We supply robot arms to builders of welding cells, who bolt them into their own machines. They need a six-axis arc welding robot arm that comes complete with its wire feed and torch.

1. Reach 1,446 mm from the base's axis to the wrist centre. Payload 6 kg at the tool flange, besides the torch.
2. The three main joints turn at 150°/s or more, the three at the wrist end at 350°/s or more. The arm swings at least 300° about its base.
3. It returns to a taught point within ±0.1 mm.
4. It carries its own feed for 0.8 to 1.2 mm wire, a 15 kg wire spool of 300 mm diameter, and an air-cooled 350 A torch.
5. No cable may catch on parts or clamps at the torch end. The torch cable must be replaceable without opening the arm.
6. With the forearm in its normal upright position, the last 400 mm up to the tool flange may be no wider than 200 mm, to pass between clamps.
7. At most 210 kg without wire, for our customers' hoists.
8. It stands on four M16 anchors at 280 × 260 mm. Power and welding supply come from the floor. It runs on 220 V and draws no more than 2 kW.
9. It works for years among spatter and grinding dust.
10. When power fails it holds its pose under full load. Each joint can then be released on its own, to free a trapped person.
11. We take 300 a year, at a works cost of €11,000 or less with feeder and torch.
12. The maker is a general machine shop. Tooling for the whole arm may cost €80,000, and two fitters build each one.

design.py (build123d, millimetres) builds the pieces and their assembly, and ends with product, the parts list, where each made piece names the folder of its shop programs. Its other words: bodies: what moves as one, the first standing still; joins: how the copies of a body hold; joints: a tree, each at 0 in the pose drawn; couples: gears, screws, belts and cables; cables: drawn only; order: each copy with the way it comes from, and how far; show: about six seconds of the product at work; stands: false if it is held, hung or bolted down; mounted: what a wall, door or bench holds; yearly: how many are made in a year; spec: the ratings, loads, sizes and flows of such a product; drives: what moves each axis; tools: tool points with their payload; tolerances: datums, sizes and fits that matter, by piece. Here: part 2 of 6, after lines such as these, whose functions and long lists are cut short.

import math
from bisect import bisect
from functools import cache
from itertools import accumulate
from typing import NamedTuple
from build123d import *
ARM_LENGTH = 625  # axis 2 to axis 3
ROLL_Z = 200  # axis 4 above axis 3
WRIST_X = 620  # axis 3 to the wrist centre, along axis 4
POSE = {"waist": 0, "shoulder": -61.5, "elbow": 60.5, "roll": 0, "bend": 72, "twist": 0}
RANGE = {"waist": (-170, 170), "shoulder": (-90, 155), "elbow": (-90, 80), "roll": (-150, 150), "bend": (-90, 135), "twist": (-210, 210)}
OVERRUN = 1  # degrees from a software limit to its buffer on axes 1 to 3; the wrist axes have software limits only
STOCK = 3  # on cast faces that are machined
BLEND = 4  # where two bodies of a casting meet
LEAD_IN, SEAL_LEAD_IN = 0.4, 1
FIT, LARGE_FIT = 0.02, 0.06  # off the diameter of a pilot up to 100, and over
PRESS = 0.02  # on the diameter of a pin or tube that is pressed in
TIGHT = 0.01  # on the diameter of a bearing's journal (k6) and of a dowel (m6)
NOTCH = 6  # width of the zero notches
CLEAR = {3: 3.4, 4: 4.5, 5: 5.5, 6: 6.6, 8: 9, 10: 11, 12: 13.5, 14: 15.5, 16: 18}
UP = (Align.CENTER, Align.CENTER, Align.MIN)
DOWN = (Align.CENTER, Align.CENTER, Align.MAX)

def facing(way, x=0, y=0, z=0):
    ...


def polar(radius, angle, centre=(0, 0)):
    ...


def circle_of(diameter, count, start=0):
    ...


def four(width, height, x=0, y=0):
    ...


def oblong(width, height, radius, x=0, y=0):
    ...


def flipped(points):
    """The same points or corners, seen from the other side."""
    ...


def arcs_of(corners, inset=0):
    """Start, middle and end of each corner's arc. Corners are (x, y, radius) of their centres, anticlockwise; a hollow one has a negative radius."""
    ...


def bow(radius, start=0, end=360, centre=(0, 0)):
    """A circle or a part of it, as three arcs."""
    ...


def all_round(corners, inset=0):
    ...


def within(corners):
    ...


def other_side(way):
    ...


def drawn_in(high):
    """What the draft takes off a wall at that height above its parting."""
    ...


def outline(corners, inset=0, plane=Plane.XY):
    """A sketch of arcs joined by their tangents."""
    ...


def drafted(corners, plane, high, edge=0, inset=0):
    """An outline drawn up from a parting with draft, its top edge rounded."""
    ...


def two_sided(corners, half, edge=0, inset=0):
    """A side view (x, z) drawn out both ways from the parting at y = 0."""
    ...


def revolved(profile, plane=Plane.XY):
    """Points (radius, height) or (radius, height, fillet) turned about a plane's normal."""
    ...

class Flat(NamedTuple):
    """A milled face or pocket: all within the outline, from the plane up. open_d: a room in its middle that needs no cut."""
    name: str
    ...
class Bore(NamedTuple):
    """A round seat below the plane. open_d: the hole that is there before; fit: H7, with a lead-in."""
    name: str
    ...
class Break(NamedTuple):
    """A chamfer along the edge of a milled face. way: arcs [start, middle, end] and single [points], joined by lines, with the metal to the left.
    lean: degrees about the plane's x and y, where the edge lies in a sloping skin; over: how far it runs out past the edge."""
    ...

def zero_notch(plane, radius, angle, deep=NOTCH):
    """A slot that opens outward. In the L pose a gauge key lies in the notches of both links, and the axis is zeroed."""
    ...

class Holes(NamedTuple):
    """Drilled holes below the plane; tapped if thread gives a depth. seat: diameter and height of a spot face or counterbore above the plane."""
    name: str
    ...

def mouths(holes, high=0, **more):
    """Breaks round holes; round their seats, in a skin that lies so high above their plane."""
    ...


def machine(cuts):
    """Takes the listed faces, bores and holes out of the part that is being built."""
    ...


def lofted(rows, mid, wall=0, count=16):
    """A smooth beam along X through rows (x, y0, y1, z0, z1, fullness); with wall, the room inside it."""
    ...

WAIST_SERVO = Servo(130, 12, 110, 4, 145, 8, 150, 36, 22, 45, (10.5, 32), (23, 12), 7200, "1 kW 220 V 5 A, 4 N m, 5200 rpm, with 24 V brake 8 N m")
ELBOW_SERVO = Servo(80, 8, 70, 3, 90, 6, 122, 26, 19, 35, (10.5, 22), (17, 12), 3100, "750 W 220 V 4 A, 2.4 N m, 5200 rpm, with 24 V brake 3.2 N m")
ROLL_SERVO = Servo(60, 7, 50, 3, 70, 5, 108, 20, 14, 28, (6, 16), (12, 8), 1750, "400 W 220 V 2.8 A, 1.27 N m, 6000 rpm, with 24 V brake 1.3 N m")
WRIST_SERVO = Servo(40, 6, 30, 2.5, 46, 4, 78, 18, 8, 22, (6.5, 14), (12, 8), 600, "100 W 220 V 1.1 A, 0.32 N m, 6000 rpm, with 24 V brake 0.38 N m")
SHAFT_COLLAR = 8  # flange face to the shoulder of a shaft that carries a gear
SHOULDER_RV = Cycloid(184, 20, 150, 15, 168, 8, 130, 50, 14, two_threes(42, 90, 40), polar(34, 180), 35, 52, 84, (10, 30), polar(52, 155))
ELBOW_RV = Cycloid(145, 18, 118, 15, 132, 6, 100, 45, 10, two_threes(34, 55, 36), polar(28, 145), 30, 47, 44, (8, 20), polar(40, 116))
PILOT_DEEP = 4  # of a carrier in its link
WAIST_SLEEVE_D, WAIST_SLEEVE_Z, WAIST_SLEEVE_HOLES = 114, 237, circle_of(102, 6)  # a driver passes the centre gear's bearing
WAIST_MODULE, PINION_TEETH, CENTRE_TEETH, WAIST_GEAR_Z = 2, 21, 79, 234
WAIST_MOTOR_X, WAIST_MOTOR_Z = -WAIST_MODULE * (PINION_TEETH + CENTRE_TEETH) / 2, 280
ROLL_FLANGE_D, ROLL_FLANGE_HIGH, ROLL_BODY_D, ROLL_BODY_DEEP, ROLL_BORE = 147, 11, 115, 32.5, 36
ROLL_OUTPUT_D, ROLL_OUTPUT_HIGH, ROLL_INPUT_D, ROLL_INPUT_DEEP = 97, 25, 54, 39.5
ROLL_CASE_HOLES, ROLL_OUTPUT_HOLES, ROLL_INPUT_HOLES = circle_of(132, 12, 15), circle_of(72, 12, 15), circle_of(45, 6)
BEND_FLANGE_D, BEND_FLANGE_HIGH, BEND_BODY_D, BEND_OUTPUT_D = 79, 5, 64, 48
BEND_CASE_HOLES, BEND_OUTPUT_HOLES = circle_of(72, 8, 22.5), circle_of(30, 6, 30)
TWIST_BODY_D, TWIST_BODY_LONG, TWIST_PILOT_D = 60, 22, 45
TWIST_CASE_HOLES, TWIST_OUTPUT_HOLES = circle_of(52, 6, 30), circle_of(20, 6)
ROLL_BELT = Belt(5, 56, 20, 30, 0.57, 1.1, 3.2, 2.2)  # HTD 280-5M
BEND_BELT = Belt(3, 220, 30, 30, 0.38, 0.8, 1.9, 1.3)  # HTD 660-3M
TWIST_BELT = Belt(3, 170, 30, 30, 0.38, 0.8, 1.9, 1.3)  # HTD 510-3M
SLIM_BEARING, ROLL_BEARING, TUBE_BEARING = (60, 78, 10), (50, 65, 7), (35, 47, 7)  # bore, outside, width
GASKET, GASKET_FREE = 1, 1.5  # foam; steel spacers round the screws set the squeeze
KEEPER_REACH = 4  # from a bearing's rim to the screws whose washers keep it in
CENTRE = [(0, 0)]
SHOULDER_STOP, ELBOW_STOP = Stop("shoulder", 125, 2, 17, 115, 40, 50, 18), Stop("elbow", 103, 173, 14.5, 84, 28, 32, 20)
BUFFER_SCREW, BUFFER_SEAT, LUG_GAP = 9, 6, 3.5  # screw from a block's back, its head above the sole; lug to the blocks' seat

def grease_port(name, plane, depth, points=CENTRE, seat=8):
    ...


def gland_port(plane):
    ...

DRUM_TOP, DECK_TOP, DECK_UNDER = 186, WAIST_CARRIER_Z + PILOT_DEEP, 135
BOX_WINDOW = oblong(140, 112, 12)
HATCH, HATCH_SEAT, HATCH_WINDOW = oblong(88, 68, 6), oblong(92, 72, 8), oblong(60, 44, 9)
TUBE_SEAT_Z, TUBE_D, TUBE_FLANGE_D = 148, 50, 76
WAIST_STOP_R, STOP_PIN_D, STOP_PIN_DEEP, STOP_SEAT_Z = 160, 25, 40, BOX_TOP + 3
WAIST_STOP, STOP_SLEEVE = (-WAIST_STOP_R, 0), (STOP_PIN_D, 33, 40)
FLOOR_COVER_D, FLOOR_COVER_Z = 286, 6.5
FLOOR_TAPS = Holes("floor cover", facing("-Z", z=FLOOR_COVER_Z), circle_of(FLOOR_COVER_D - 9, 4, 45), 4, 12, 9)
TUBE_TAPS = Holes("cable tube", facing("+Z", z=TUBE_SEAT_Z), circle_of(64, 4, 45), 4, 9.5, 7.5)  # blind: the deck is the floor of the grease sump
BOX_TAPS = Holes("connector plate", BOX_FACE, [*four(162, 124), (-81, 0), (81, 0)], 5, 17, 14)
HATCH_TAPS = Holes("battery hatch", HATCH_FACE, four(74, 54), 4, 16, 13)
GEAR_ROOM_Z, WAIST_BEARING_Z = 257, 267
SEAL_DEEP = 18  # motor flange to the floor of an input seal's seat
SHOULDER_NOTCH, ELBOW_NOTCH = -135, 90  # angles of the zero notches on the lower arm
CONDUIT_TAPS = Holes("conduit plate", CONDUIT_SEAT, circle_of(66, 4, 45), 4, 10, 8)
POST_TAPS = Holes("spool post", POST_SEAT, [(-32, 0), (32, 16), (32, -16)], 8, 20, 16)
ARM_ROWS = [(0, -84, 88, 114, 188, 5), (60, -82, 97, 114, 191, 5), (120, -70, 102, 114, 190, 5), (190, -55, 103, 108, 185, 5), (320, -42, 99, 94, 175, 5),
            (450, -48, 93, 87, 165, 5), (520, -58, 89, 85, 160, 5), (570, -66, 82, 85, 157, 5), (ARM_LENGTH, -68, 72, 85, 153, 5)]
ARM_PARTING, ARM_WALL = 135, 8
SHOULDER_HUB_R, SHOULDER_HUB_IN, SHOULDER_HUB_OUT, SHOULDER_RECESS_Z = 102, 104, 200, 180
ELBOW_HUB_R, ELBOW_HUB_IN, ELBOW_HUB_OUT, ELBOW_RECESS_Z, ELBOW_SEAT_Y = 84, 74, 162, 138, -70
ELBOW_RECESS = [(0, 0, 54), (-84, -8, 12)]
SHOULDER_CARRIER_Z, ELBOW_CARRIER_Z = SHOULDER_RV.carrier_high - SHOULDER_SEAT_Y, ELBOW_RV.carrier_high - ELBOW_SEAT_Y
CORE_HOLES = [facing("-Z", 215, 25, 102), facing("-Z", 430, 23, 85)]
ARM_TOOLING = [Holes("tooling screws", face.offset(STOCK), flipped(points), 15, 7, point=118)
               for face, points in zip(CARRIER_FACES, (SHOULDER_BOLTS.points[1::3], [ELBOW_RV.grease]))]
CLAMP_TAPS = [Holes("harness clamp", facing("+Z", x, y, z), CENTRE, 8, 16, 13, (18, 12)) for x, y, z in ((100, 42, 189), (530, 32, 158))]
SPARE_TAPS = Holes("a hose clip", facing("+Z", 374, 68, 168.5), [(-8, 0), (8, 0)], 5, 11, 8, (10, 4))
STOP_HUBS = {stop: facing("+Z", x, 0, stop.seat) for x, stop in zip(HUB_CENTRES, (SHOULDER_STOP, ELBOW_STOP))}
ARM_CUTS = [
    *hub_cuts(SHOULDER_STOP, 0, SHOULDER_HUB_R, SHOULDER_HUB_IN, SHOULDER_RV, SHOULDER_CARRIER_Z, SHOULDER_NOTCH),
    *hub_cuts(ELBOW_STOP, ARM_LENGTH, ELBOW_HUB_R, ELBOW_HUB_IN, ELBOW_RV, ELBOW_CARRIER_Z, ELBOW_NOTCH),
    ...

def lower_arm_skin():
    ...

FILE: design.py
@cache
def lower_arm_rooms():
    with BuildPart() as beam:
        add(lofted(ARM_ROWS, ARM_PARTING, ARM_WALL))
        for x, radius in ((0, SHOULDER_HUB_R + 1), (ARM_LENGTH, ELBOW_HUB_R + 1)):
            with Locations((x, 0)):
                Cylinder(radius, 2 * SHOULDER_HUB_OUT, mode=Mode.SUBTRACT)
        extrude(outline(ELBOW_RECESS, -4 - ARM_WALL, facing("+Z", ARM_LENGTH, 0, ELBOW_RECESS_Z - ARM_WALL)), 40, mode=Mode.SUBTRACT)
        with Locations([hub.location * Pos(*polar(stop.radius - 3, stop.middle)) for stop, hub in STOP_HUBS.items()]):
            Cylinder(31, 22, align=UP, mode=Mode.SUBTRACT)
        for tap in CLAMP_TAPS:
            with Locations(tap.plane):
                Cylinder(12, tap.depth + 6, align=DOWN, mode=Mode.SUBTRACT)
        extrude(outline([(*p, 8) for p in SPARE_TAPS.points], plane=SPARE_TAPS.plane), -SPARE_TAPS.depth - 4, mode=Mode.SUBTRACT)
        for plane in CORE_HOLES:
            add(revolved([(0, -25), (22.5, -25), (22.5, 0), (20.5, 35), (0, 35)], plane))
    rooms = [beam.part]
    for x, rim, unit, carrier in ((0, SHOULDER_HUB_IN, SHOULDER_RV, SHOULDER_CARRIER_Z), (ARM_LENGTH, ELBOW_HUB_IN, ELBOW_RV, ELBOW_CARRIER_Z)):
        heads = carrier - unit.carrier_high + unit.flange_high + unit.screw
        rooms.append(revolved([(0, rim - 35), (unit.flange / 2 - 4, rim - 35), (unit.flange / 2 - 1, rim), (unit.flange / 2 - 1, heads, 3), (unit.pilot / 2 - 1, heads),
                               (unit.pilot / 2 - 1, carrier - PILOT_DEEP - STOCK, 3), (unit.carrier / 2 - 3, carrier - PILOT_DEEP - STOCK),
                               (unit.carrier / 2 - 6, carrier - STOCK), (0, carrier - STOCK)], facing("+Z", x)))
    return rooms


def make_lower_arm():
    with BuildPart() as arm:
        add(lower_arm_skin())
        add(lower_arm_rooms(), mode=Mode.SUBTRACT)
        machine([*ARM_TOOLING, *ARM_CUTS])
    return arm.part


# ---------------------------------------------------------------- elbow housing: origin on axis 3, x along axis 4
ELBOW_LOBE_R, NECK_HALF, ELBOW_WALL, SHELF_Z = 82, 60, 8, 84
ROLL_BARREL_R, ROLL_REAR_X, ROLL_WALL_X, ROLL_SEAT_X = 73, 34, 62, 226
BARREL_BEAD = [(0, 104), (3, 108), (3, 118), (0, 122)]  # rise and x; the core follows it, so that the wall stays even
ROLL_RING_BORE = 108  # as cast
NECK = [(-80, 71, 16), (-40, 0, 30), (52, -12, 40), (178, 112, 20), (178, 180, 20), (48, 180, 20), (16, 99, -12)]
NECK_ROOM = [(60, 0, 28), (176, 116, 12), (176, 180, 12), (88, 180, 12)]
ROLL_MOTOR_ANGLE = 40  # below level, on the arm's side
BELT_FACE = Plane((ROLL_REAR_X, 0, ROLL_Z), (0, *polar(1, 180 + ROLL_MOTOR_ANGLE)), (-1, 0, 0))  # its x points at the roll motor
BELT_FLOOR = BELT_FACE.offset(ROLL_REAR_X - ROLL_WALL_X)
BELT_CASE, BELT_RIM = [(0, 0, ROLL_BARREL_R + 1), (ROLL_BELT.span, 0, 54)], 10
BELT_CASE_SIDE = math.degrees(math.acos((BELT_CASE[0][2] - BELT_CASE[1][2]) / ROLL_BELT.span))  # where its straight side meets the two arcs
SIDE_FACE = facing("-Y", y=-114)
SIDE_COVER = [(129, 88, 34), (186, 88, 34), (207, 226, 13), (108, 226, 13)]
SIDE_WINDOW = [(137, 96, 26), (178, 96, 26), (192, 211, 12), (123, 211, 12)]
SIDE_FITTING = (148, 119)
ELBOW_SEAT = facing("-Y", y=ELBOW_SEAT_Y)
ELBOW_MOTOR_SEAT = facing("+Y", y=ELBOW_SEAT_Y + ELBOW_RV.motor_gap)
ROLL_SEAT = facing("+X", ROLL_SEAT_X, 0, ROLL_Z)
WRIST_CABLE_HOLE, WRIST_CABLE_HOLE_D = polar(49, 110), 24  # passes a coupler of 15 beside three leads

ELBOW_CASE_TAPS = Holes("elbow reducer", ELBOW_SEAT, ELBOW_RV.holes, 6, 17, 14)
ELBOW_MOTOR_TAPS = Holes("elbow motor", ELBOW_MOTOR_SEAT, ELBOW_SERVO.holes, 6, 17, 15)
ROLL_CASE_TAPS = Holes("roll reducer", ROLL_SEAT, ROLL_CASE_HOLES, 5, 14, 11)
ROLL_PLATE_TAPS = Holes("roll motor plate", BELT_FLOOR, [(58, -39), (58, 39)], 5, 15, 12)
ROLL_KEEPER_TAPS = Holes("bearing keepers", BELT_FLOOR, [polar(ROLL_BEARING[1] / 2 + KEEPER_REACH, a) for a in (160, 280)], 4, 11, 9)
LEAD_GUIDE_TAPS = Holes("lead guide", BELT_FLOOR, circle_of(96, 2, 65), 4, 14, 10)
REAR_COVER_TAPS = Holes("rear cover", BELT_FACE, [*(polar(69, a) for a in (80, 147, 213, 280)), *(polar(49, a, (ROLL_BELT.span, 0)) for a in (-45, 45))], 4, 13, 10)
SIDE_COVER_TAPS = Holes("side cover", SIDE_FACE, [(105, 229), (210, 229), (104, 140), (211, 140), (115, 67), (200, 67)], 4, 13, 10)
SHELF_TAPS = Holes("feeder shelf", facing("+Z", z=SHELF_Z), four(72, 64, -42), 8, 20, 16)
EAR_TAP = Holes("screw for a hose clip", SIDE_FACE, [(86, 218)], 5, 15, 12, (24, STOCK + 1))
ELBOW_GLAND = gland_port(facing("+Y", 112, NECK_HALF - 1.5, 92))
ELBOW_VENT = grease_port("elbow vent", facing("-X", 9 - ELBOW_LOBE_R, -49, -25), 30)
SIDE_BRIM = 8 - drawn_in(-SIDE_FACE.origin.Y)  # of the seat round the side cover
SIDE_EDGE = [[(SIDE_COVER[0][0] - SIDE_COVER[0][2] - SIDE_BRIM, EAR_TAP.points[0][1] - 12)], *arcs_of(SIDE_COVER, -SIDE_BRIM)[:3],
             *bow(SIDE_COVER[3][2] + SIDE_BRIM, 90, 165, SIDE_COVER[3])]
ELBOW_CUTS = [
    Flat("elbow seat", ELBOW_SEAT, [(0, 0, ELBOW_LOBE_R + 3)], open_d=108),
    Bore("elbow reducer pilot", ELBOW_SEAT, ELBOW_RV.pilot, ELBOW_RV.pilot_long + 2, 100, True, SEAL_LEAD_IN),
    zero_notch(ELBOW_SEAT, ELBOW_RV.flange / 2 + 3, ELBOW_NOTCH + 90),
    Flat("side cover seat", SIDE_FACE, [(x, z, r + 8) for x, z, r in SIDE_COVER], open_d=80),
    ELBOW_CASE_TAPS, SIDE_COVER_TAPS, EAR_TAP,
    Break("elbow seat", ELBOW_SEAT, bow(ELBOW_LOBE_R - 1.9, -180, 180)), Break("side cover seat", SIDE_FACE, SIDE_EDGE),
    Break("ear", SIDE_FACE, bow(SIDE_BRIM + 4, 90, 270, EAR_TAP.points[0])),
    Flat("elbow motor seat", ELBOW_MOTOR_SEAT, [(0, 0, 56)], 5),
    Bore("elbow motor pilot", ELBOW_MOTOR_SEAT, ELBOW_SERVO.pilot, 4, 0, True),
    Bore("input seal", ELBOW_MOTOR_SEAT.offset(-4), ELBOW_RV.seal, SEAL_DEEP - 4, 0, True),
    Bore("input passage", ELBOW_MOTOR_SEAT.offset(-SEAL_DEEP), ELBOW_RV.hub + 7, 5),
    ELBOW_MOTOR_TAPS, ELBOW_GLAND,
    Flat("roll seat", ROLL_SEAT, oblong(200, 240, 20, -21, -41), 6),
    Bore("roll reducer pilot", ROLL_SEAT, ROLL_BODY_D, ROLL_BODY_DEEP + 2, 106, True),
    zero_notch(ROLL_SEAT, ROLL_BARREL_R - 3, 0),
    ROLL_CASE_TAPS,
    Break("roll seat", ROLL_SEAT, bow(ROLL_BARREL_R + 0.5, -88, 155)), Break("front wall", ROLL_SEAT, [[(0, -122)], [(0, -ROLL_BARREL_R - 3)]]),
    Flat("shelf pad", facing("+Z", z=SHELF_Z), oblong(120, 140, 11, -50), 5),
    SHELF_TAPS,
    Flat("rear cover seat", BELT_FACE, [(x, y, r + 1) for x, y, r in BELT_CASE], 7),
    Flat("belt room", BELT_FLOOR, [(x, y, r - BELT_RIM) for x, y, r in BELT_CASE], ROLL_WALL_X - ROLL_REAR_X),
    Flat("roll motor opening", BELT_FLOOR.offset(-15), oblong(66, 66, 9, ROLL_BELT.span), 15),
    Bore("roll shaft bearing", BELT_FLOOR, ROLL_BEARING[1], ROLL_BEARING[2], 50, True),
    Bore("roll shaft passage", BELT_FLOOR.offset(-7), 60, 8, 50),
    Holes("wrist cables", BELT_FLOOR, [WRIST_CABLE_HOLE], WRIST_CABLE_HOLE_D, 15),
    ROLL_PLATE_TAPS, ROLL_KEEPER_TAPS, LEAD_GUIDE_TAPS, REAR_COVER_TAPS, ELBOW_VENT,
    Break("rear cover seat", BELT_FACE, bow(BELT_CASE[1][2], -12, BELT_CASE_SIDE, BELT_CASE[1]) + bow(BELT_CASE[0][2], BELT_CASE_SIDE, 252)),
]


def before_rear_face():
    """All that lies ahead of the belt case's drafted rear face."""
    return two_sided(oblong(100, 220, 10, ROLL_REAR_X + 44.7, ROLL_Z - 10), 120)


@cache
def elbow_housing_skin():
    r, axis, seat = ROLL_BARREL_R, facing("+X", z=ROLL_Z), STOCK - ELBOW_SEAT_Y
    with BuildPart() as rim:
        extrude(outline(BELT_CASE, plane=BELT_FACE.offset(2 * STOCK)), -29)
        add(before_rear_face(), mode=Mode.INTERSECT)
    with BuildPart() as skin:
        add(two_sided(NECK, NECK_HALF, 12))
        add(revolved([(0, seat), (ELBOW_LOBE_R - 2, seat), (ELBOW_LOBE_R, 0), (ELBOW_LOBE_R - 2, -NECK_HALF - 4, 6), (0, -NECK_HALF - 4)], Plane.XZ))
        fillet(skin.edges(Select.NEW), BLEND + 1)
        add(revolved([(0, 50), (r - 2, 50), *[(r - 2 + rise, x) for rise, x in BARREL_BEAD], (r - 2, 196), (r + 0.5, 204),
                      (r + 0.5, ROLL_SEAT_X + 2), (0, ROLL_SEAT_X + 6)], axis))
        fillet(skin.edges(Select.NEW), BLEND - 1)
        add(rim.part)
        loft([outline(BELT_CASE, inset, BELT_FACE.offset(-deep)) for inset, deep in ((0, 23), (4, 30), (4, 70))], ruled=True)
        add(drafted(SIDE_COVER, Plane.XZ, STOCK - SIDE_FACE.origin.Y, inset=-8))
        add(drafted([(x + reach, z, 12) for x, z in EAR_TAP.points for reach in (0, 14)], Plane.XZ, STOCK - SIDE_FACE.origin.Y - 0.5))
        for side, end, long in zip((-1, 1), RANGE["elbow"], (20, 45)):  # stop lugs
            stop, turn = ELBOW_STOP, 90 + end + side * OVERRUN
            reach = (ELBOW_HUB_R + 7, stop.radius + stop.wide / 2)
            lug = stop.corners(side, turn, stop.long / 2 + BLEND, *reach) + stop.corners(side, turn, stop.long / 2 + long - BLEND, *reach)[::-1]
            add(drafted(lug, Plane.XZ, stop.seat - LUG_GAP, 2, -2))
        add(revolved([(0, 47), (54, 47, 4), (56, seat + 1), (0, seat + 1)], Plane.XZ), mode=Mode.SUBTRACT)  # grease room
    return skin.part


@cache
def elbow_housing_rooms():
    axis, wall, motor = facing("+X", z=ROLL_Z), ROLL_WALL_X + 13, -ELBOW_MOTOR_SEAT.origin.Y - STOCK
    with BuildPart() as belt_room:
        add(drafted(flipped(BELT_CASE), Plane(BELT_FACE.offset(2 * STOCK).location * Rot(180, 0, 0)), ROLL_WALL_X - ROLL_REAR_X + STOCK, BLEND, BELT_RIM + 2))
        add(before_rear_face(), mode=Mode.INTERSECT)
    with BuildPart() as room:
        add(two_sided(NECK_ROOM, NECK_HALF - ELBOW_WALL, 6))
        extrude(outline(SIDE_COVER, 3, Plane.XZ.offset(ELBOW_WALL)), 90)
        add(drafted(SIDE_WINDOW, Plane.XZ.offset(90), 60, inset=-0.5))
        with Locations(Plane.XZ):
            Cylinder(ELBOW_LOBE_R - 4, 4 * NECK_HALF, mode=Mode.SUBTRACT)
        with Locations(ROLL_SEAT):  # ring round the roll reducer
            Cylinder(ROLL_BARREL_R, 30, align=DOWN, mode=Mode.SUBTRACT)
        extrude(outline(BELT_CASE, 4, BELT_FLOOR), ROLL_WALL_X - wall, both=True, mode=Mode.SUBTRACT)  # wall behind the belt
        add(revolved([(0, 0), (58, 4), (58, ROLL_REAR_X), (26, ROLL_REAR_X), (26, wall), (63, wall, 5), *[(63 + rise, x) for rise, x in BARREL_BEAD], (63, 190, 5),
                      (ROLL_RING_BORE / 2, 194), (ROLL_RING_BORE / 2, ROLL_SEAT_X + 36), (0, ROLL_SEAT_X + 40)], axis))
        extrude(outline(oblong(68, 68, 14, ROLL_BELT.span), plane=BELT_FACE.offset(ROLL_REAR_X - wall)), -60)
        add(belt_room.part)
    motor_pocket = revolved([(0, motor), (63, motor, 5), (66, -NECK_HALF - 4), (64, -NECK_HALF - 40), (0, -NECK_HALF - 40)], Plane.XZ)
    return [room.part, motor_pocket]


def make_elbow_housing():
    with BuildPart() as housing:
        add(elbow_housing_skin())
        add(elbow_housing_rooms(), mode=Mode.SUBTRACT)
        machine(ELBOW_CUTS)
    return housing.part


# ---------------------------------------------------------------- forearm: x as in the elbow housing, z from axis 4
FOREARM_ROOT, FOREARM_WALL_X, FOREARM_BORE = ROLL_SEAT_X + ROLL_OUTPUT_HIGH, 264, 56
CHEEK_OUT, CHEEK_IN, CHEEK_BRIM, FOREARM_ROOT_R = 60, 45, 3, 76
FOREARM_COVER = [(290, 25, 12), (385, -340, -350), (WRIST_X, 0, 47), (405, -300, 395), (290, 83, 12)]
FOREARM_COVER_SCREWS = [(286, 22), (286, 86), (385, 18), (470, 82), (562, -22), (575, 54)]
BELLY_ROWS = [(258, -72, 60, -71, 71, 2.2), (290, -61, 62, -63, 63, 3), (346, -43, 60, -59, 59, 4.5), (450, -27, 52, -58, 58, 6), (545, -21, 40, -57, 57, 6)]
FOREARM_ROOM = [(283, -28, 16), (308, -48, -4), (328, -76, 16), (690, -76, 16), (690, 110, 16), (484, 110, 16), (462, 50, -6), (440, 71, 16), (283, 73, 16)]
NEAR_CHEEK, FAR_CHEEK = facing("-Y", WRIST_X, -CHEEK_OUT), facing("+Y", WRIST_X, CHEEK_OUT)
BEND_BELT_RISE, TWIST_BELT_RISE = 11, 15
# The wrist motors' seats; x points down the belt at the bend axis.
BEND_MOTOR_SEAT = Plane(FAR_CHEEK.location * Rot(0, 0, BEND_BELT_RISE) * Pos(-BEND_BELT.span, 0))
TWIST_MOTOR_SEAT = Plane(NEAR_CHEEK.location * Rot(0, 0, -TWIST_BELT_RISE) * Pos(-TWIST_BELT.span, 0))
WRIST_PLATE_SCREWS = [(-30, 0), (30, 0)]

FOREARM_BOLTS = Holes("roll output", facing("-X", FOREARM_ROOT), ROLL_OUTPUT_HOLES, CLEAR[5], 18)
FOREARM_BOLT_FACE = Flat("bolt face inside the root", facing("+X", FOREARM_WALL_X), [(0, 0, 41.5)], 12)
NEAR_COVER_TAPS = Holes("near cover", facing("-Y", y=-CHEEK_OUT), FOREARM_COVER_SCREWS, 4, 12, 10)
FAR_COVER_TAPS = Holes("far cover", facing("+Y", y=CHEEK_OUT), flipped(FOREARM_COVER_SCREWS), 4, 12, 10)
BEND_CASE_TAPS = Holes("bend reducer", FAR_CHEEK, BEND_CASE_HOLES, 3, 10, 8)
BEND_PLATE_TAPS = Holes("bend motor plate", BEND_MOTOR_SEAT, WRIST_PLATE_SCREWS, 4, 12, 10)
TWIST_PLATE_TAPS = Holes("twist motor plate", TWIST_MOTOR_SEAT, WRIST_PLATE_SCREWS, 4, 12, 10)
WRIST_KEEPER_TAPS = Holes("bearing keepers", NEAR_CHEEK, [polar(SLIM_BEARING[1] / 2 + KEEPER_REACH, a) for a in (132, 188)], 4, 11, 9)
TRAY_TAPS = Holes("motor tray", facing("-Z", z=50), four(83, 60, 420.5), 4, 13, 10, (16, 22))
# Two threads for a user's fittings, shut by a plug and a screw
ROOF_TAP = Holes("roof plug", facing("+Z", 408, 0, 97), CENTRE, 10, 15, 13, (18, 2), 1)
BELLY_TAP = Holes("belly screw", facing("-Z", 433, -51, -20), CENTRE, 6, 16, 13, (14, 8))
BEND_PILOT = Bore("bend reducer pilot", FAR_CHEEK, BEND_BODY_D, 16, 54, True)
CHEEK_ARCS = arcs_of(FOREARM_COVER, drawn_in(CHEEK_OUT) - CHEEK_BRIM)
CHEEK_EDGE = [[tuple(a + 0.56 * (b - a) for a, b in zip(CHEEK_ARCS[0][2], CHEEK_ARCS[1][0]))], *CHEEK_ARCS[1:4],  # from the belly round the nose to the collar
              *bow(FOREARM_COVER[4][2] + CHEEK_BRIM - drawn_in(CHEEK_OUT), 90, 120, FOREARM_COVER[4])]
ROOT_NOTCH = zero_notch(facing("-X", FOREARM_ROOT - 3), ROLL_BARREL_R - 3, 180)
FOREARM_CUTS = [
    Flat("far cheek", FAR_COVER_TAPS.plane, [(x, z, r + 5) for x, z, r in flipped(FOREARM_COVER)], 10),
    BEND_PILOT,
    Flat("bend motor opening", BEND_MOTOR_SEAT.offset(-24), oblong(46, 46, 7), 24),
    FAR_COVER_TAPS, BEND_CASE_TAPS, BEND_PLATE_TAPS, Break("far cheek", FAR_COVER_TAPS.plane, other_side(CHEEK_EDGE)),
    Flat("near cheek", NEAR_COVER_TAPS.plane, [(x, z, r + 5) for x, z, r in FOREARM_COVER], 10),
    Bore("wrist bearing", NEAR_CHEEK, SLIM_BEARING[1], SLIM_BEARING[2], 54, True),
    Bore("twist reducer passage", NEAR_CHEEK.offset(-10), 73, 6, 54),
    Flat("twist motor opening", TWIST_MOTOR_SEAT.offset(-24), oblong(46, 46, 7), 24),
    NEAR_COVER_TAPS, TWIST_PLATE_TAPS, WRIST_KEEPER_TAPS, Break("near cheek", NEAR_COVER_TAPS.plane, CHEEK_EDGE),
    Flat("root face", facing("-X", FOREARM_ROOT - 3), [(0, 0, 80)], 7, 46),
    Bore("roll output pilot", facing("-X", FOREARM_ROOT - 3), ROLL_OUTPUT_D, 3, 46, True),
    Bore("tube collar seat", facing("-X", FOREARM_ROOT), FOREARM_BORE, 18, 46, True),
    ROOT_NOTCH, Break(ROOT_NOTCH.name, ROOT_NOTCH.plane.offset(NOTCH), within(ROOT_NOTCH.corners)),
    FOREARM_BOLT_FACE, FOREARM_BOLTS, Break("root face", facing("-X", FOREARM_ROOT - 3), bow(FOREARM_ROOT_R, -180, 180)),
    TRAY_TAPS, BELLY_TAP, zero_notch(facing("-Z", WRIST_X, CHEEK_OUT, -50), 9, 90),
    ROOF_TAP, *mouths(ROOF_TAP, 1),
]


@cache
def forearm_skin():
    with BuildPart() as skin:
        add(two_sided(FOREARM_COVER, CHEEK_OUT + STOCK, inset=-CHEEK_BRIM))
        add(Plane.XZ.location * lofted(BELLY_ROWS, 0, count=12))
        add(revolved([(0, FOREARM_ROOT - 9), (FOREARM_ROOT_R, FOREARM_ROOT - 5), (FOREARM_ROOT_R, 268, 4), (0, 276)], facing("+X")))
        add(two_sided(oblong(28, 112, 9, 264, 46), 68, 6))  # collar at the root
        add(two_sided(oblong(40, 80, 4, 275, 57), CHEEK_OUT - 2))
    return skin.part


@cache
def forearm_room():
    with BuildPart() as room:
        add(two_sided(FOREARM_ROOM, CHEEK_IN, 10))
        with Locations([p * Pos(0, 0, STOCK) for p in TRAY_TAPS.places()[::3]]):  # bosses for the tray
            Cylinder(7, 50, align=DOWN, mode=Mode.SUBTRACT)
        add(revolved([(0, 208), (25, 210), (25, 290), (0, 290)], facing("+X")))
        add(two_sided([(WRIST_X, 0, 30)], 85))
    return room.part


def make_forearm():
    with BuildPart() as forearm:
        add(forearm_skin())
        add(forearm_room(), mode=Mode.SUBTRACT)
        machine(FOREARM_CUTS)
    return forearm.part


# ---------------------------------------------------------------- wrist body: origin at the wrist centre, x along axis 6
WRIST_HALF, WRIST_RING_R, WRIST_FRONT, WRIST_BORE = 43, 54, 110, 44
SLOT_HALF, SLOT_FLOOR, GUARD_SEAL_D = 26, 8, 49
FLANGE_BEARING_X, FLANGE_BEARING = 95, (60, 90, 13)
BEND_OUTPUT_Y = WRIST_HALF - 1.5

TWIST_SEAT = facing("-Y", y=-WRIST_HALF)
TWIST_CASE_TAPS = Holes("twist reducer", TWIST_SEAT, TWIST_CASE_HOLES, 3, 7, 6)
WRIST_BOLTS = Holes("bend output", facing("-Y", y=36.5), BEND_OUTPUT_HOLES, CLEAR[4], 11)
RETAINER_TAPS = Holes("bearing retainer", facing("+X", WRIST_FRONT), circle_of(99, 8, 22.5), 3, 11, 9)
GUARD_TAPS = Holes("gear guard", facing("-X", SLOT_FLOOR), [(0, -30), (0, 30)], 3, 8, 7)
WRIST_GREASE = grease_port("bevel gears' grease port", facing("+Y", 87, WRIST_RING_R - 2), 14, seat=3)  # a guard screw comes out to vent it
WRIST_CUTS = [
    Flat("front face", facing("+X", WRIST_FRONT), [(0, 0, WRIST_RING_R + 3)], 6, 74),
    Bore("flange bearing", facing("+X", WRIST_FRONT), FLANGE_BEARING[1], WRIST_FRONT - FLANGE_BEARING_X, 74, True),
    Bore("lock nut room", facing("+X", FLANGE_BEARING_X), 83, 14, 62),
    Bore("gear room", facing("+X", FLANGE_BEARING_X - 14), 72, 68, 38),
    Bore("cable way", facing("+X", 13), GUARD_SEAL_D, 9, 38),
    RETAINER_TAPS, Break("front face", RETAINER_TAPS.plane, bow(WRIST_RING_R)),
    Flat("near side", TWIST_SEAT, [(0, 0, 46)]),
    Bore("twist reducer pilot", TWIST_SEAT, TWIST_PILOT_D, 20, 0, True),
    Bore("way to the bend screws", TWIST_SEAT.offset(-20), 40, WRIST_HALF - 20 + WRIST_BOLTS.plane.origin.Y),
    TWIST_CASE_TAPS,
    Flat("far side", facing("+Y", y=WRIST_HALF), [(0, 0, 46)]),
    Bore("bend output pilot", facing("+Y", y=WRIST_HALF), BEND_OUTPUT_D, WRIST_HALF - BEND_OUTPUT_Y, 0, True),
    WRIST_BOLTS._replace(plane=facing("+Y", y=BEND_OUTPUT_Y), depth=6), WRIST_GREASE,
    zero_notch(facing("+Y", y=WRIST_HALF), 37, 90),
    Flat("cable slot", facing("-X", SLOT_FLOOR), oblong(2 * SLOT_HALF, 112, 11), 52),
    GUARD_TAPS,
]


@cache
def wrist_body_skin():
    with BuildPart() as skin:
        add(two_sided([(0, 0, 43)], WRIST_HALF + STOCK))
        add(revolved([(0, 0), (41.5, 0), (41.5, 67, 4), (WRIST_RING_R, 75, 6), (WRIST_RING_R, WRIST_FRONT + 2), (0, WRIST_FRONT + 5)], facing("+X")))
        fillet(skin.edges(Select.NEW), BLEND)
    return skin.part


@cache
def wrist_body_room():
    with BuildPart() as room:
        add(revolved([(0, 0), (20, 0), (20, 16), (33, 16, 3), (33, 84), (38.5, 86), (38.5, WRIST_FRONT + 30), (0, WRIST_FRONT + 33)], facing("+X")))
        add(two_sided(oblong(70, 120, 6, SLOT_FLOOR - STOCK - 35), SLOT_HALF - STOCK, 3))
    return room.part


def make_wrist_body():
    with BuildPart() as wrist:
        add(wrist_body_skin())
        add(wrist_body_room(), mode=Mode.SUBTRACT)
        machine(WRIST_CUTS)
    return wrist.part


# ---------------------------------------------------------------- cast covers, their rims on z = 0
COVER_WALL, COVER_STOCK, COVER_GRIP = 4, 2, 16
FOREARM_COVER_HIGH, SIDE_COVER_HIGH, REAR_COVER_HIGH, REAR_COVER_RIM = 27, 24, 24, 4
FITTING_THREAD = 32  # M32 x 1.5 of the conduit elbows
GROMMET_HOLE, REAR_COVER_BRIM, REAR_COVER_EDGE = 32, 11.5, 14
COVER_SOLE = Plane.XY.offset(-COVER_STOCK)


def cover_cuts(corners, screws):
    return [Flat("rim", facing("-Z"), [(x, y, r + 4) for x, y, r in flipped(corners)], COVER_STOCK + 1),
            Holes("screws", facing("+Z", z=COVER_GRIP), screws, CLEAR[4], COVER_GRIP + 1, seat=(8, 12))]


def forearm_cover_cuts(corners, screws):
    rim, holes = cover_cuts(corners, screws)
    return [rim, Break("rim", rim.plane, all_round(flipped(corners), drawn_in(COVER_STOCK))), holes, *mouths(holes, FOREARM_COVER_HIGH - COVER_GRIP, size=0.7)]


NEAR_COVER_CUTS = forearm_cover_cuts(FOREARM_COVER, NEAR_COVER_TAPS.points)
FAR_COVER_CUTS = forearm_cover_cuts(flipped(FOREARM_COVER), FAR_COVER_TAPS.points)
SIDE_FITTING_TAP = Holes("conduit elbow", facing("+Z", z=SIDE_COVER_HIGH - 1.5), [SIDE_FITTING], FITTING_THREAD, 15, 12, (46, 2), 1.5)
SIDE_COVER_CUTS = [*cover_cuts(SIDE_COVER, SIDE_COVER_TAPS.points), SIDE_FITTING_TAP]
REAR_COVER_CUTS = [cover_cuts(BELT_CASE, [])[0], Bore("grommet hole", facing("+Z", z=REAR_COVER_HIGH), GROMMET_HOLE, COVER_WALL + 1),
                   Holes("screws", facing("+Z", z=REAR_COVER_RIM), REAR_COVER_TAPS.points, CLEAR[4], REAR_COVER_RIM + 1, seat=(11, 3))]


def cover_room(corners, high, edge=3, brim=0):
    return drafted(corners, COVER_SOLE, high + COVER_STOCK - COVER_WALL, edge, brim + COVER_WALL)


def cover_casting(corners, high, screws, edge, pads=()):
    with BuildPart() as cover:
        add(drafted(corners, COVER_SOLE, high + COVER_STOCK, edge))
        add(cover_room(corners, high), mode=Mode.SUBTRACT)
        with Locations([(*p, -COVER_STOCK) for p in screws]):
            Cone(6, 7, high + COVER_STOCK - 3, align=UP)
        for p in pads:
            with Locations((*p, high - 9)):
                Cone(24, 27, 6, align=UP)
    return cover.part


def near_cover_casting():
    return cover_casting(FOREARM_COVER, FOREARM_COVER_HIGH, NEAR_COVER_TAPS.points, 6)


def far_cover_casting():
    with BuildPart() as cover:
        mirror(near_cover_casting(), about=Plane.XZ)
    return cover.part


def side_cover_casting():
    return cover_casting(SIDE_COVER, SIDE_COVER_HIGH, SIDE_COVER_TAPS.points, 7, [SIDE_FITTING])


def rear_cover_room():
    return cover_room(BELT_CASE, REAR_COVER_HIGH, REAR_COVER_EDGE - COVER_WALL, REAR_COVER_BRIM)


def rear_cover_casting():
    with BuildPart() as cover:
        add(drafted(BELT_CASE, COVER_SOLE, REAR_COVER_RIM + 2 * COVER_STOCK))
        add(drafted(BELT_CASE, COVER_SOLE, REAR_COVER_HIGH + COVER_STOCK, REAR_COVER_EDGE, REAR_COVER_BRIM))
        add(rear_cover_room(), mode=Mode.SUBTRACT)
    return cover.part


def make_near_forearm_cover():
    with BuildPart() as cover:
        add(near_cover_casting())
        machine(NEAR_COVER_CUTS)
    return cover.part


def make_far_forearm_cover():
    with BuildPart() as cover:
        add(far_cover_casting())
        machine(FAR_COVER_CUTS)
    return cover.part


def make_elbow_side_cover():
    with BuildPart() as cover:
        add(side_cover_casting())
        machine(SIDE_COVER_CUTS)
    return cover.part


def make_elbow_rear_cover():
    with BuildPart() as cover:
        add(rear_cover_casting())
        machine(REAR_COVER_CUTS)
    return cover.part


# ---------------------------------------------------------------- plates and gaskets, lying on z = 0
CONNECTOR_PLATE, CONNECTOR_PLATE_T = oblong(190, 148, 8), 4
SOCKETS = [(-40, 0), (40, 0)]
SOCKET_WINDOW, SOCKET_SCREWS = (35, 82), (32, 103)  # panel cut-out and holes of a size 16 B bulkhead housing
BOARD_SIZE, BOARD_T, BOARD_SCREWS, BOARD_PLACES, STANDOFF = (40, 52), 1.6, four(32, 44), [(0, 27), (0, -27)], 15
BOARD_OUTLINE, BOARD_PLUG_Y, BRAKE_PLUG_Y = oblong(*BOARD_SIZE, 2), 19, 14.5
SOCKET_TAPS = Holes("sockets", Plane.XY.offset(CONNECTOR_PLATE_T), [p for at in SOCKETS for p in four(*SOCKET_SCREWS, *at)], 4, 8, 6)
STANDOFF_TAPS = Holes("standoffs", SOCKET_TAPS.plane, [(x + u, y + v) for u, v in BOARD_PLACES for x, y in BOARD_SCREWS], 3, 8, 6)

EARTH_TAP, EARTH_LUG_T = Holes("earth screw", SOCKET_TAPS.plane, [(64, 0)], 4, 8, 6), 1
HATCH_T, CONDUIT_PLATE_D, CONDUIT_PLATE_T, ROLL_PLATE_T, WRIST_PLATE_T, SHELF_T, POST_T = 3, 82, 6, 5, 4, 8, 12
ROLL_MOTOR_TAPS = Holes("motor", Plane.XY.offset(ROLL_PLATE_T), ROLL_SERVO.holes, ROLL_SERVO.screw, 9, 7)
WRIST_MOTOR_TAPS = Holes("motor", Plane.XY.offset(WRIST_PLATE_T), WRIST_SERVO.holes, WRIST_SERVO.screw, 8, 6)
# washers: bore, outside, thickness
WASHER = {4: (4.3, 9, 0.8), 5: (5.3, 10, 1), 8: (8.4, 16, 1.6), 10: (10.5, 20, 2), 14: (15, 28, 2.5)}  # ISO 7089
BONDED_SEAL = (6.7, 11, 1)
COVER_SPACER, KEEPER, SPINDLE_SPACER = (4.1, 8, GASKET), (4.3, 12, 1), (8.4, 15, 3)
SHIM = 0.5  # behind each bevel gear; chosen at assembly, between 0.1 and 1, to set the mesh
WHEEL_SHIM, PINION_SHIM = (45, 55, SHIM), (25, 35, SHIM)
BATTERY_TAPS = Holes("battery holder", Plane.XY.offset(HATCH_T), [(-16, 0), (16, 0)], 3, 7, 5)
CONDUIT_PLATE_TAP = Holes("conduit elbow", Plane.XY.offset(CONDUIT_PLATE_T), CENTRE, FITTING_THREAD, 7, 9, fine=1.5)
FLOOR_COVER_T, WEEP_HOLE = 1.5, 6
BELT_TAKE_UP = 4  # travel in a motor plate's slots
FEEDER_X, FEEDER_SCREWS = -230, four(160, 70, 10)
SHELF, SHELF_HOLES = oblong(346, 110, 12, -165), SHELF_TAPS.points + [(FEEDER_X + x, y) for x, y in FEEDER_SCREWS]
SPOOL_AT = (-108, -276)  # spindle from the post's seat
SPOOL_STAND_OFF = 30  # keeps the case clear of the elbow motor and its cables
POST = [(*SPOOL_AT, 34), (-48, -170, 30), (2, -50, -20), (34, -16, 14), (34, 16, 14), (-46, 16, 14), (-90, -165, -30)]
SPINDLE_SCREWS = circle_of(30, 3, 90)
POST_HOLES = POST_TAPS.points + [(SPOOL_AT[0] + x, SPOOL_AT[1] + y) for x, y in SPINDLE_SCREWS]
STRAP_T, STRAP_WIDE, STRAP_FOOT, STRAP_ARM, STRAP_ANGLE, STRAP_RADIUS = 4, 60, 46, 62, 35, 4
STRAP_SCREWS, STRAP_CORNER, STRAP_TIE, TIE_HOLE = [(-32, -18), (-32, 18)], 6, (STRAP_ARM - 10, 20), 8
STRAP_TIE_AT = Pos(0, 0, STRAP_RADIUS + STRAP_T) * Rot(0, -STRAP_ANGLE, 0) * Pos(*STRAP_TIE, -STRAP_RADIUS)
TRAY_T, TRAY_RADIUS, TRAY_WIDE, TRAY_REAR, TRAY_FRONT, TRAY_LIP, TRAY_CORNER = 1.5, 3, 2 * CHEEK_IN - 3, 302, 468, 26, 12
TRAY_POST_M = 4  # both threads, major diameter
TRAY_POST_PITCH = 0.7  # thread pitch
TRAY_POST_L = 30  # length of the hexagon, the height that it gives
TRAY_POST_STUD = 8  # stud length
TRAY_POST_AF = 7  # width across flats
TRAY_POST_DEPTH = 8  # female thread depth
# The cables through the waist, (axis, 0 for power or 1 for encoder): diameter, and radius and angle in the loom
THICK_CABLES = {("Waist", 0): 9, ("Shoulder", 0): 9, ("Elbow", 0): 7}
THIN_CABLES = [(joint.title(), k) for joint in POSE for k in (0, 1) if (joint.title(), k) not in THICK_CABLES]
LOOM = {**{name: (d, (6.5, 120 * k)) for k, (name, d) in enumerate(THICK_CABLES.items())}, **{name: (5, (15.5, 40 * k + 20)) for k, name in enumerate(THIN_CABLES)}}
LOOM_D, LOOM_SEAL_D, LOOM_SEAL_T, LOOM_SEAL_SQUEEZE = 36, 60, 6, 1
# Axis 4 has two ways, one inside the other: the torch cable runs in a PTFE tube, and the wrist's four leads lie greased in the ring between that and the roll tube.
# A guide on the housing and one on the forearm hold the leads off both walls, and the 230 mm between them share the twist
ROLL_TUBE_BORE, GUIDE_TUBE_D, GUIDE_TUBE_BORE, LEAD_D = 32, 19, 17, 5
LEAD_CIRCLE, GUIDE_SEAT_D, LEAD_EYE, LEAD_NECK = (ROLL_TUBE_BORE + GUIDE_TUBE_D) / 2, GUIDE_TUBE_D + 0.5, LEAD_D + 0.5, LEAD_D - 1
LEAD_ANGLES = {("Bend", 0): -60, ("Bend", 1): 60, ("Twist", 0): 20, ("Twist", 1): -20}  # from the top, toward the far side
REAR_EYES = {lead: 90 + ROLL_MOTOR_ANGLE + angle for lead, angle in LEAD_ANGLES.items()}
FRONT_EYES = {lead: 90 - angle for lead, angle in LEAD_ANGLES.items()}
REAR_GUIDE_T, REAR_GUIDE_R, GUIDE_POST_L = 4, 27, 25


def blank(corners, *hole_sets, windows=()):
    """A flat outline with windows and sets of (diameter, points)."""
    with BuildSketch() as flat:
        add(outline(corners))
        for window in windows:
            add(outline(window), mode=Mode.SUBTRACT)
        for d, points in hole_sets:
            with Locations(points):
                Circle(d / 2, mode=Mode.SUBTRACT)
    return flat.sketch


def slots(points, screw):
    return [[(x + way * BELT_TAKE_UP / 2, y, CLEAR[screw] / 2) for way in (-1, 1)] for x, y in points]


def plate(flat, thickness, cuts=()):
    with BuildPart() as piece:
        extrude(flat, thickness, dir=(0, 0, 1))
        machine(cuts)
    return piece.part


def connector_plate_blank():
    return blank(CONNECTOR_PLATE, (CLEAR[5], BOX_TAPS.points), windows=[oblong(*SOCKET_WINDOW, 2, *at) for at in SOCKETS])


def make_connector_plate():
    return plate(connector_plate_blank(), CONNECTOR_PLATE_T, [SOCKET_TAPS, EARTH_TAP, STANDOFF_TAPS])


def make_floor_cover():
    return plate(blank([(0, 0, FLOOR_COVER_D / 2)], (CLEAR[4], FLOOR_TAPS.points), (WEEP_HOLE, CENTRE)), FLOOR_COVER_T)


def battery_hatch_blank():
    return blank(HATCH, (CLEAR[4], HATCH_TAPS.points))


def make_battery_hatch():
    return plate(battery_hatch_blank(), HATCH_T, [BATTERY_TAPS])


def conduit_plate_blank():
    return blank([(0, 0, CONDUIT_PLATE_D / 2)], (CLEAR[4], CONDUIT_TAPS.points))


def make_conduit_plate():
    return plate(conduit_plate_blank(), CONDUIT_PLATE_T, [CONDUIT_PLATE_TAP])


def roll_motor_plate_blank():
    screws = [(x - ROLL_BELT.span, y) for x, y in ROLL_PLATE_TAPS.points]
    corners = [(-28, -39, 8), (-13, -39, 8), (23, -23, 9), (23, 23, 9), (-13, 39, 8), (-28, 39, 8)]
    return blank(corners, (ROLL_SERVO.pilot + 0.4, CENTRE), windows=slots(screws, 5))


def make_roll_motor_plate():
    return plate(roll_motor_plate_blank(), ROLL_PLATE_T, [ROLL_MOTOR_TAPS])


def wrist_motor_plate_blank():
    return blank(oblong(78, 46, 6), (WRIST_SERVO.pilot + 0.4, CENTRE), windows=slots(WRIST_PLATE_SCREWS, 4))


def make_wrist_motor_plate():
    return plate(wrist_motor_plate_blank(), WRIST_PLATE_T, [WRIST_MOTOR_TAPS])


def plate_edges(corners, thickness):
    return [Break("top", facing("+Z", z=thickness), all_round(corners)), Break("underside", facing("-Z"), all_round(flipped(corners)))]


def feeder_shelf_blank():
    return blank(SHELF, (CLEAR[8], SHELF_HOLES))


def make_feeder_shelf():
    return plate(feeder_shelf_blank(), SHELF_T, plate_edges(SHELF, SHELF_T))


def spool_post_blank():
    return blank(POST, (CLEAR[8], POST_HOLES))


def make_spool_post():
    return plate(spool_post_blank(), POST_T, plate_edges(POST, POST_T))


def make_bundle_strap():
    centre, turn = (0, STRAP_RADIUS + STRAP_T), STRAP_ANGLE - 90
    outer, inner = polar(STRAP_RADIUS + STRAP_T, turn, centre), polar(STRAP_RADIUS, turn, centre)
    with BuildPart() as strap:
        with BuildSketch(Plane.XZ):
            with BuildLine():
                Polyline((0, STRAP_T), (-STRAP_FOOT, STRAP_T), (-STRAP_FOOT, 0), (0, 0))
                CenterArc(centre, STRAP_RADIUS + STRAP_T, -90, STRAP_ANGLE)
                Polyline(outer, polar(STRAP_ARM, STRAP_ANGLE, outer), polar(STRAP_ARM, STRAP_ANGLE, inner), inner)
                CenterArc(centre, STRAP_RADIUS, -90, STRAP_ANGLE)
            make_face()
        extrude(amount=STRAP_WIDE / 2, both=True)
        across = strap.edges().filter_by(lambda edge: abs(edge.length - STRAP_T) < 0.01).sort_by(Axis.X)
        fillet(across[:2] + across[-2:], STRAP_CORNER)
        with Locations(STRAP_SCREWS):
            Hole(CLEAR[6] / 2)
        with Locations(STRAP_TIE_AT):
            Hole(TIE_HOLE / 2, 2 * STRAP_T)
    return strap.part


def make_motor_tray():  # keeps spatter and the torch cable off the wrist motors
    outer = TRAY_RADIUS + TRAY_T
    with BuildPart() as tray:
        with BuildSketch(Plane.XZ) as side:
            Polygon((TRAY_REAR, 0), (TRAY_FRONT + outer, 0), (TRAY_FRONT + outer, outer + TRAY_LIP), (TRAY_FRONT + TRAY_RADIUS, outer + TRAY_LIP),
                    (TRAY_FRONT + TRAY_RADIUS, TRAY_T), (TRAY_REAR, TRAY_T), align=None)
            for radius in (outer, TRAY_RADIUS):
                fillet(side.vertices().sort_by_distance((TRAY_FRONT + radius, outer - radius, 0))[0], radius)
        extrude(amount=TRAY_WIDE / 2, both=True)
        across = tray.edges().filter_by(lambda edge: abs(edge.length - TRAY_T) < 0.01)
        fillet(across.group_by(Axis.X)[0] + across.group_by(Axis.Z)[-1], TRAY_CORNER)
        with Locations(TRAY_TAPS.points):
            Hole(CLEAR[4] / 2)
    return tray.part


def lead_neck(angle):
    """A lead goes through a guide's bore with its coupler on, and is pushed through this neck into its eye; the guide tube then shuts the neck."""
    return [(*polar(radius, angle), LEAD_NECK / 2) for radius in (GUIDE_TUBE_BORE / 2 - 2, LEAD_CIRCLE / 2)]


def make_rear_lead_guide():  # it also keeps the leads off the roll shaft's pulley
    with BuildSketch() as flat:
        for post in LEAD_GUIDE_TAPS.points:
            add(outline([(0, 0, REAR_GUIDE_R), (*post, 8)]))
        Circle(GUIDE_SEAT_D / 2, mode=Mode.SUBTRACT)
        for angle in REAR_EYES.values():
            add(outline(lead_neck(angle)), mode=Mode.SUBTRACT)
            with Locations(polar(LEAD_CIRCLE / 2, angle)):
                Circle(LEAD_EYE / 2, mode=Mode.SUBTRACT)
        with Locations(LEAD_GUIDE_TAPS.points):
            Circle(CLEAR[4] / 2, mode=Mode.SUBTRACT)
    return plate(flat.sketch, REAR_GUIDE_T)


def make_loom_seal():  # roofs the waist tube and holds each cable in the turret's clamp
    return plate(blank([(0, 0, LOOM_SEAL_D / 2 + LOOM_SEAL_SQUEEZE)], *[(d, [polar(*spot)]) for d, spot in LOOM.values()]), LOOM_SEAL_T)


def make_hatch_gasket():
    return plate(blank(HATCH, (COVER_SPACER[1], HATCH_TAPS.points), windows=[HATCH_WINDOW]), GASKET_FREE)


def make_connector_gasket():
    return plate(blank(CONNECTOR_PLATE, (WASHER[5][1], BOX_TAPS.points), windows=[BOX_WINDOW]), GASKET_FREE)


def make_side_cover_gasket():
    return plate(blank([(x, y, r + 4) for x, y, r in SIDE_COVER], (COVER_SPACER[1], SIDE_COVER_TAPS.points), windows=[SIDE_WINDOW]), GASKET_FREE)


def make_forearm_gasket():
    with BuildSketch() as flat:
        add(outline(FOREARM_COVER, -0.5))
        add(outline(FOREARM_COVER, COVER_WALL + 0.5), mode=Mode.SUBTRACT)
        with Locations(FOREARM_COVER_SCREWS):
            Circle(6.5)
            Circle(COVER_SPACER[1] / 2, mode=Mode.SUBTRACT)
    return plate(flat.sketch, GASKET_FREE)


def board():
    return plate(blank(BOARD_OUTLINE, (3.2, BOARD_SCREWS)), BOARD_T)


def make_encoder_battery_board():
    return board()


def make_brake_board():
    return board()


# ---------------------------------------------------------------- turned pieces: steps (diameter, from, to) outside, then inside
BACKLASH, BEVEL_BACKLASH = 0.05, 0.015  # off each tooth's thickness
TUBE_TOP, TUBE_CONE = 292, (1.8, 6)  # the cone leads the tube into the seal's lip
WAIST_TUBE = ([(TUBE_D - FIT, DECK_UNDER, TUBE_SEAT_Z), (TUBE_FLANGE_D, TUBE_SEAT_Z, TUBE_SEAT_Z + 4), (TUBE_D, TUBE_SEAT_Z + 4, TUBE_TOP, TUBE_CONE)], [(42, DECK_UNDER, TUBE_TOP)])
STOP_PIN = ([(STOP_PIN_D + 2 * PRESS, -STOP_PIN_DEEP, STOP_SLEEVE[2]), (STOP_PIN_D + 5, STOP_SLEEVE[2], STOP_SLEEVE[2] + 4)], [])
PULLER_TAP = Holes("puller", facing("+Z", z=STOP_PIN[0][-1][2]), CENTRE, 10, 16, 13)
SPOOL_SPACER = ([(2 * POST[0][2], 0, SPOOL_STAND_OFF)], [])
SPOOL_SPACER_HOLES = Holes("spindle screws", facing("+Z", z=SPOOL_STAND_OFF), SPINDLE_SCREWS, CLEAR[8], SPOOL_STAND_OFF + 1)
WAIST_TUBE_HOLES = Holes("flange screws", TUBE_TAPS.plane.rotated((180, 0, 0)), TUBE_TAPS.points, CLEAR[4], 5)
PINION_END = WAIST_MOTOR_Z - WAIST_GEAR_Z
WAIST_PINION = ([(34, SHAFT_COLLAR, PINION_END - 20), (WAIST_MODULE * (PINION_TEETH + 2), PINION_END - 20, PINION_END)], [(WAIST_SERVO.shaft, SHAFT_COLLAR, PINION_END)])
CENTRE_GEAR = ([(WAIST_MODULE * (CENTRE_TEETH + 2), WAIST_GEAR_Z, WAIST_GEAR_Z + 16), (64, WAIST_GEAR_Z + 16, GEAR_ROOM_Z), (SLIM_BEARING[0] + TIGHT, GEAR_ROOM_Z, WAIST_BEARING_Z)],
               [(WAIST_SLEEVE_D, WAIST_GEAR_Z, WAIST_SLEEVE_Z), (TUBE_D + 2, WAIST_SLEEVE_Z, WAIST_BEARING_Z)])
CENTRE_GEAR_HOLES = Holes("sleeve screws", facing("+Z", z=CENTRE_GEAR[0][0][2]), WAIST_SLEEVE_HOLES, CLEAR[5], 15)
ROLL_INPUT_X, ROLL_TUBE_D, TUBE_BEARING_X = ROLL_SEAT_X - ROLL_INPUT_DEEP, TUBE_BEARING[0] - 0.6, 84
COLLAR_X, COLLAR_BORE, COLLAR_SHOULDER, COLLAR_FRONT = FOREARM_ROOT + 2, 34, FOREARM_WALL_X + 1, FOREARM_WALL_X + 6
COUPLING_D, COUPLING_X, ROLL_PULLEY_X = 78, 178, (39, 52)
# The tube bearing's circlip, DIN 472 47 x 1.75: thickness, height of the lugs, width opposite the gap, plier holes, gap
CIRCLIP_T, CIRCLIP_LUG, CIRCLIP_B, CIRCLIP_HOLE, CIRCLIP_GAP = 1.75, 6.4, 4.4, 2.5, 7.3
CIRCLIP_X = TUBE_BEARING_X + TUBE_BEARING[2] + 0.1
CIRCLIP_GROOVE = (49.5, CIRCLIP_X, CIRCLIP_X + 1.85)
ROLL_PULLEY_D = round(2 * (ROLL_BELT.radius(ROLL_BELT.driven_teeth) - ROLL_BELT.land), 1)
ROLL_COUPLING = ([(COUPLING_D - 3 * FIT, COUPLING_X, ROLL_INPUT_X + 4)],
                 [(ROLL_INPUT_D, COUPLING_X, ROLL_INPUT_X - 4), (ROLL_BORE, ROLL_INPUT_X - 4, ROLL_INPUT_X), (ROLL_INPUT_D, ROLL_INPUT_X, ROLL_INPUT_X + 4)])
COUPLING_HOLES = Holes("reducer input", facing("-Z", z=ROLL_INPUT_X - 4), ROLL_INPUT_HOLES, CLEAR[4], 5)
COUPLING_TAPS = Holes("roll shaft", facing("-Z", z=COUPLING_X), circle_of(68, 6, 30), 4, 14, 10)
ROLL_SHAFT = ([(ROLL_PULLEY_D, ROLL_PULLEY_X[0], 58), (ROLL_BEARING[0] + TIGHT, 58, ROLL_WALL_X + 7.5), (54, ROLL_WALL_X + 7.5, 78), (56, 78, COUPLING_X - 5),
               (84, COUPLING_X - 5, COUPLING_X + 3)],
              [(ROLL_BORE, ROLL_PULLEY_X[0], TUBE_BEARING_X - 2), (TUBE_BEARING[1] - 3, TUBE_BEARING_X - 2, TUBE_BEARING_X),
               (TUBE_BEARING[1] - PRESS, TUBE_BEARING_X, TUBE_BEARING_X + 13), (TUBE_BEARING[1] + 2, TUBE_BEARING_X + 13, COUPLING_X), (COUPLING_D, COUPLING_X, COUPLING_X + 3)])
ROLL_SHAFT_HOLES = Holes("coupling screws", facing("+Z", z=COUPLING_X), COUPLING_TAPS.points, CLEAR[4], 6)
# The cable tube stands on the collar's shoulder in front. At the rear it floats in a bearing that a circlip holds in the roll shaft:
# its relieved end passes the inner ring freely, and a cone leads onto the journal, which is a sliding fit (g6).
ROLL_TUBE = ([(ROLL_TUBE_D, ROLL_PULLEY_X[0], TUBE_BEARING_X - 5), (TUBE_BEARING[0] - FIT, TUBE_BEARING_X - 2, TUBE_BEARING_X + 10),
              (ROLL_TUBE_D, TUBE_BEARING_X + 13, COLLAR_X - 3), (COLLAR_BORE + 2 * PRESS, COLLAR_X - 1, COLLAR_SHOULDER)],
             [(ROLL_TUBE_BORE, ROLL_PULLEY_X[0], COLLAR_SHOULDER)])
GUIDE_PILOT, GUIDE_LIP, GUIDE_FRONT = (40, COLLAR_FRONT - 2, COLLAR_FRONT), COLLAR_FRONT + 5, COLLAR_FRONT + 8
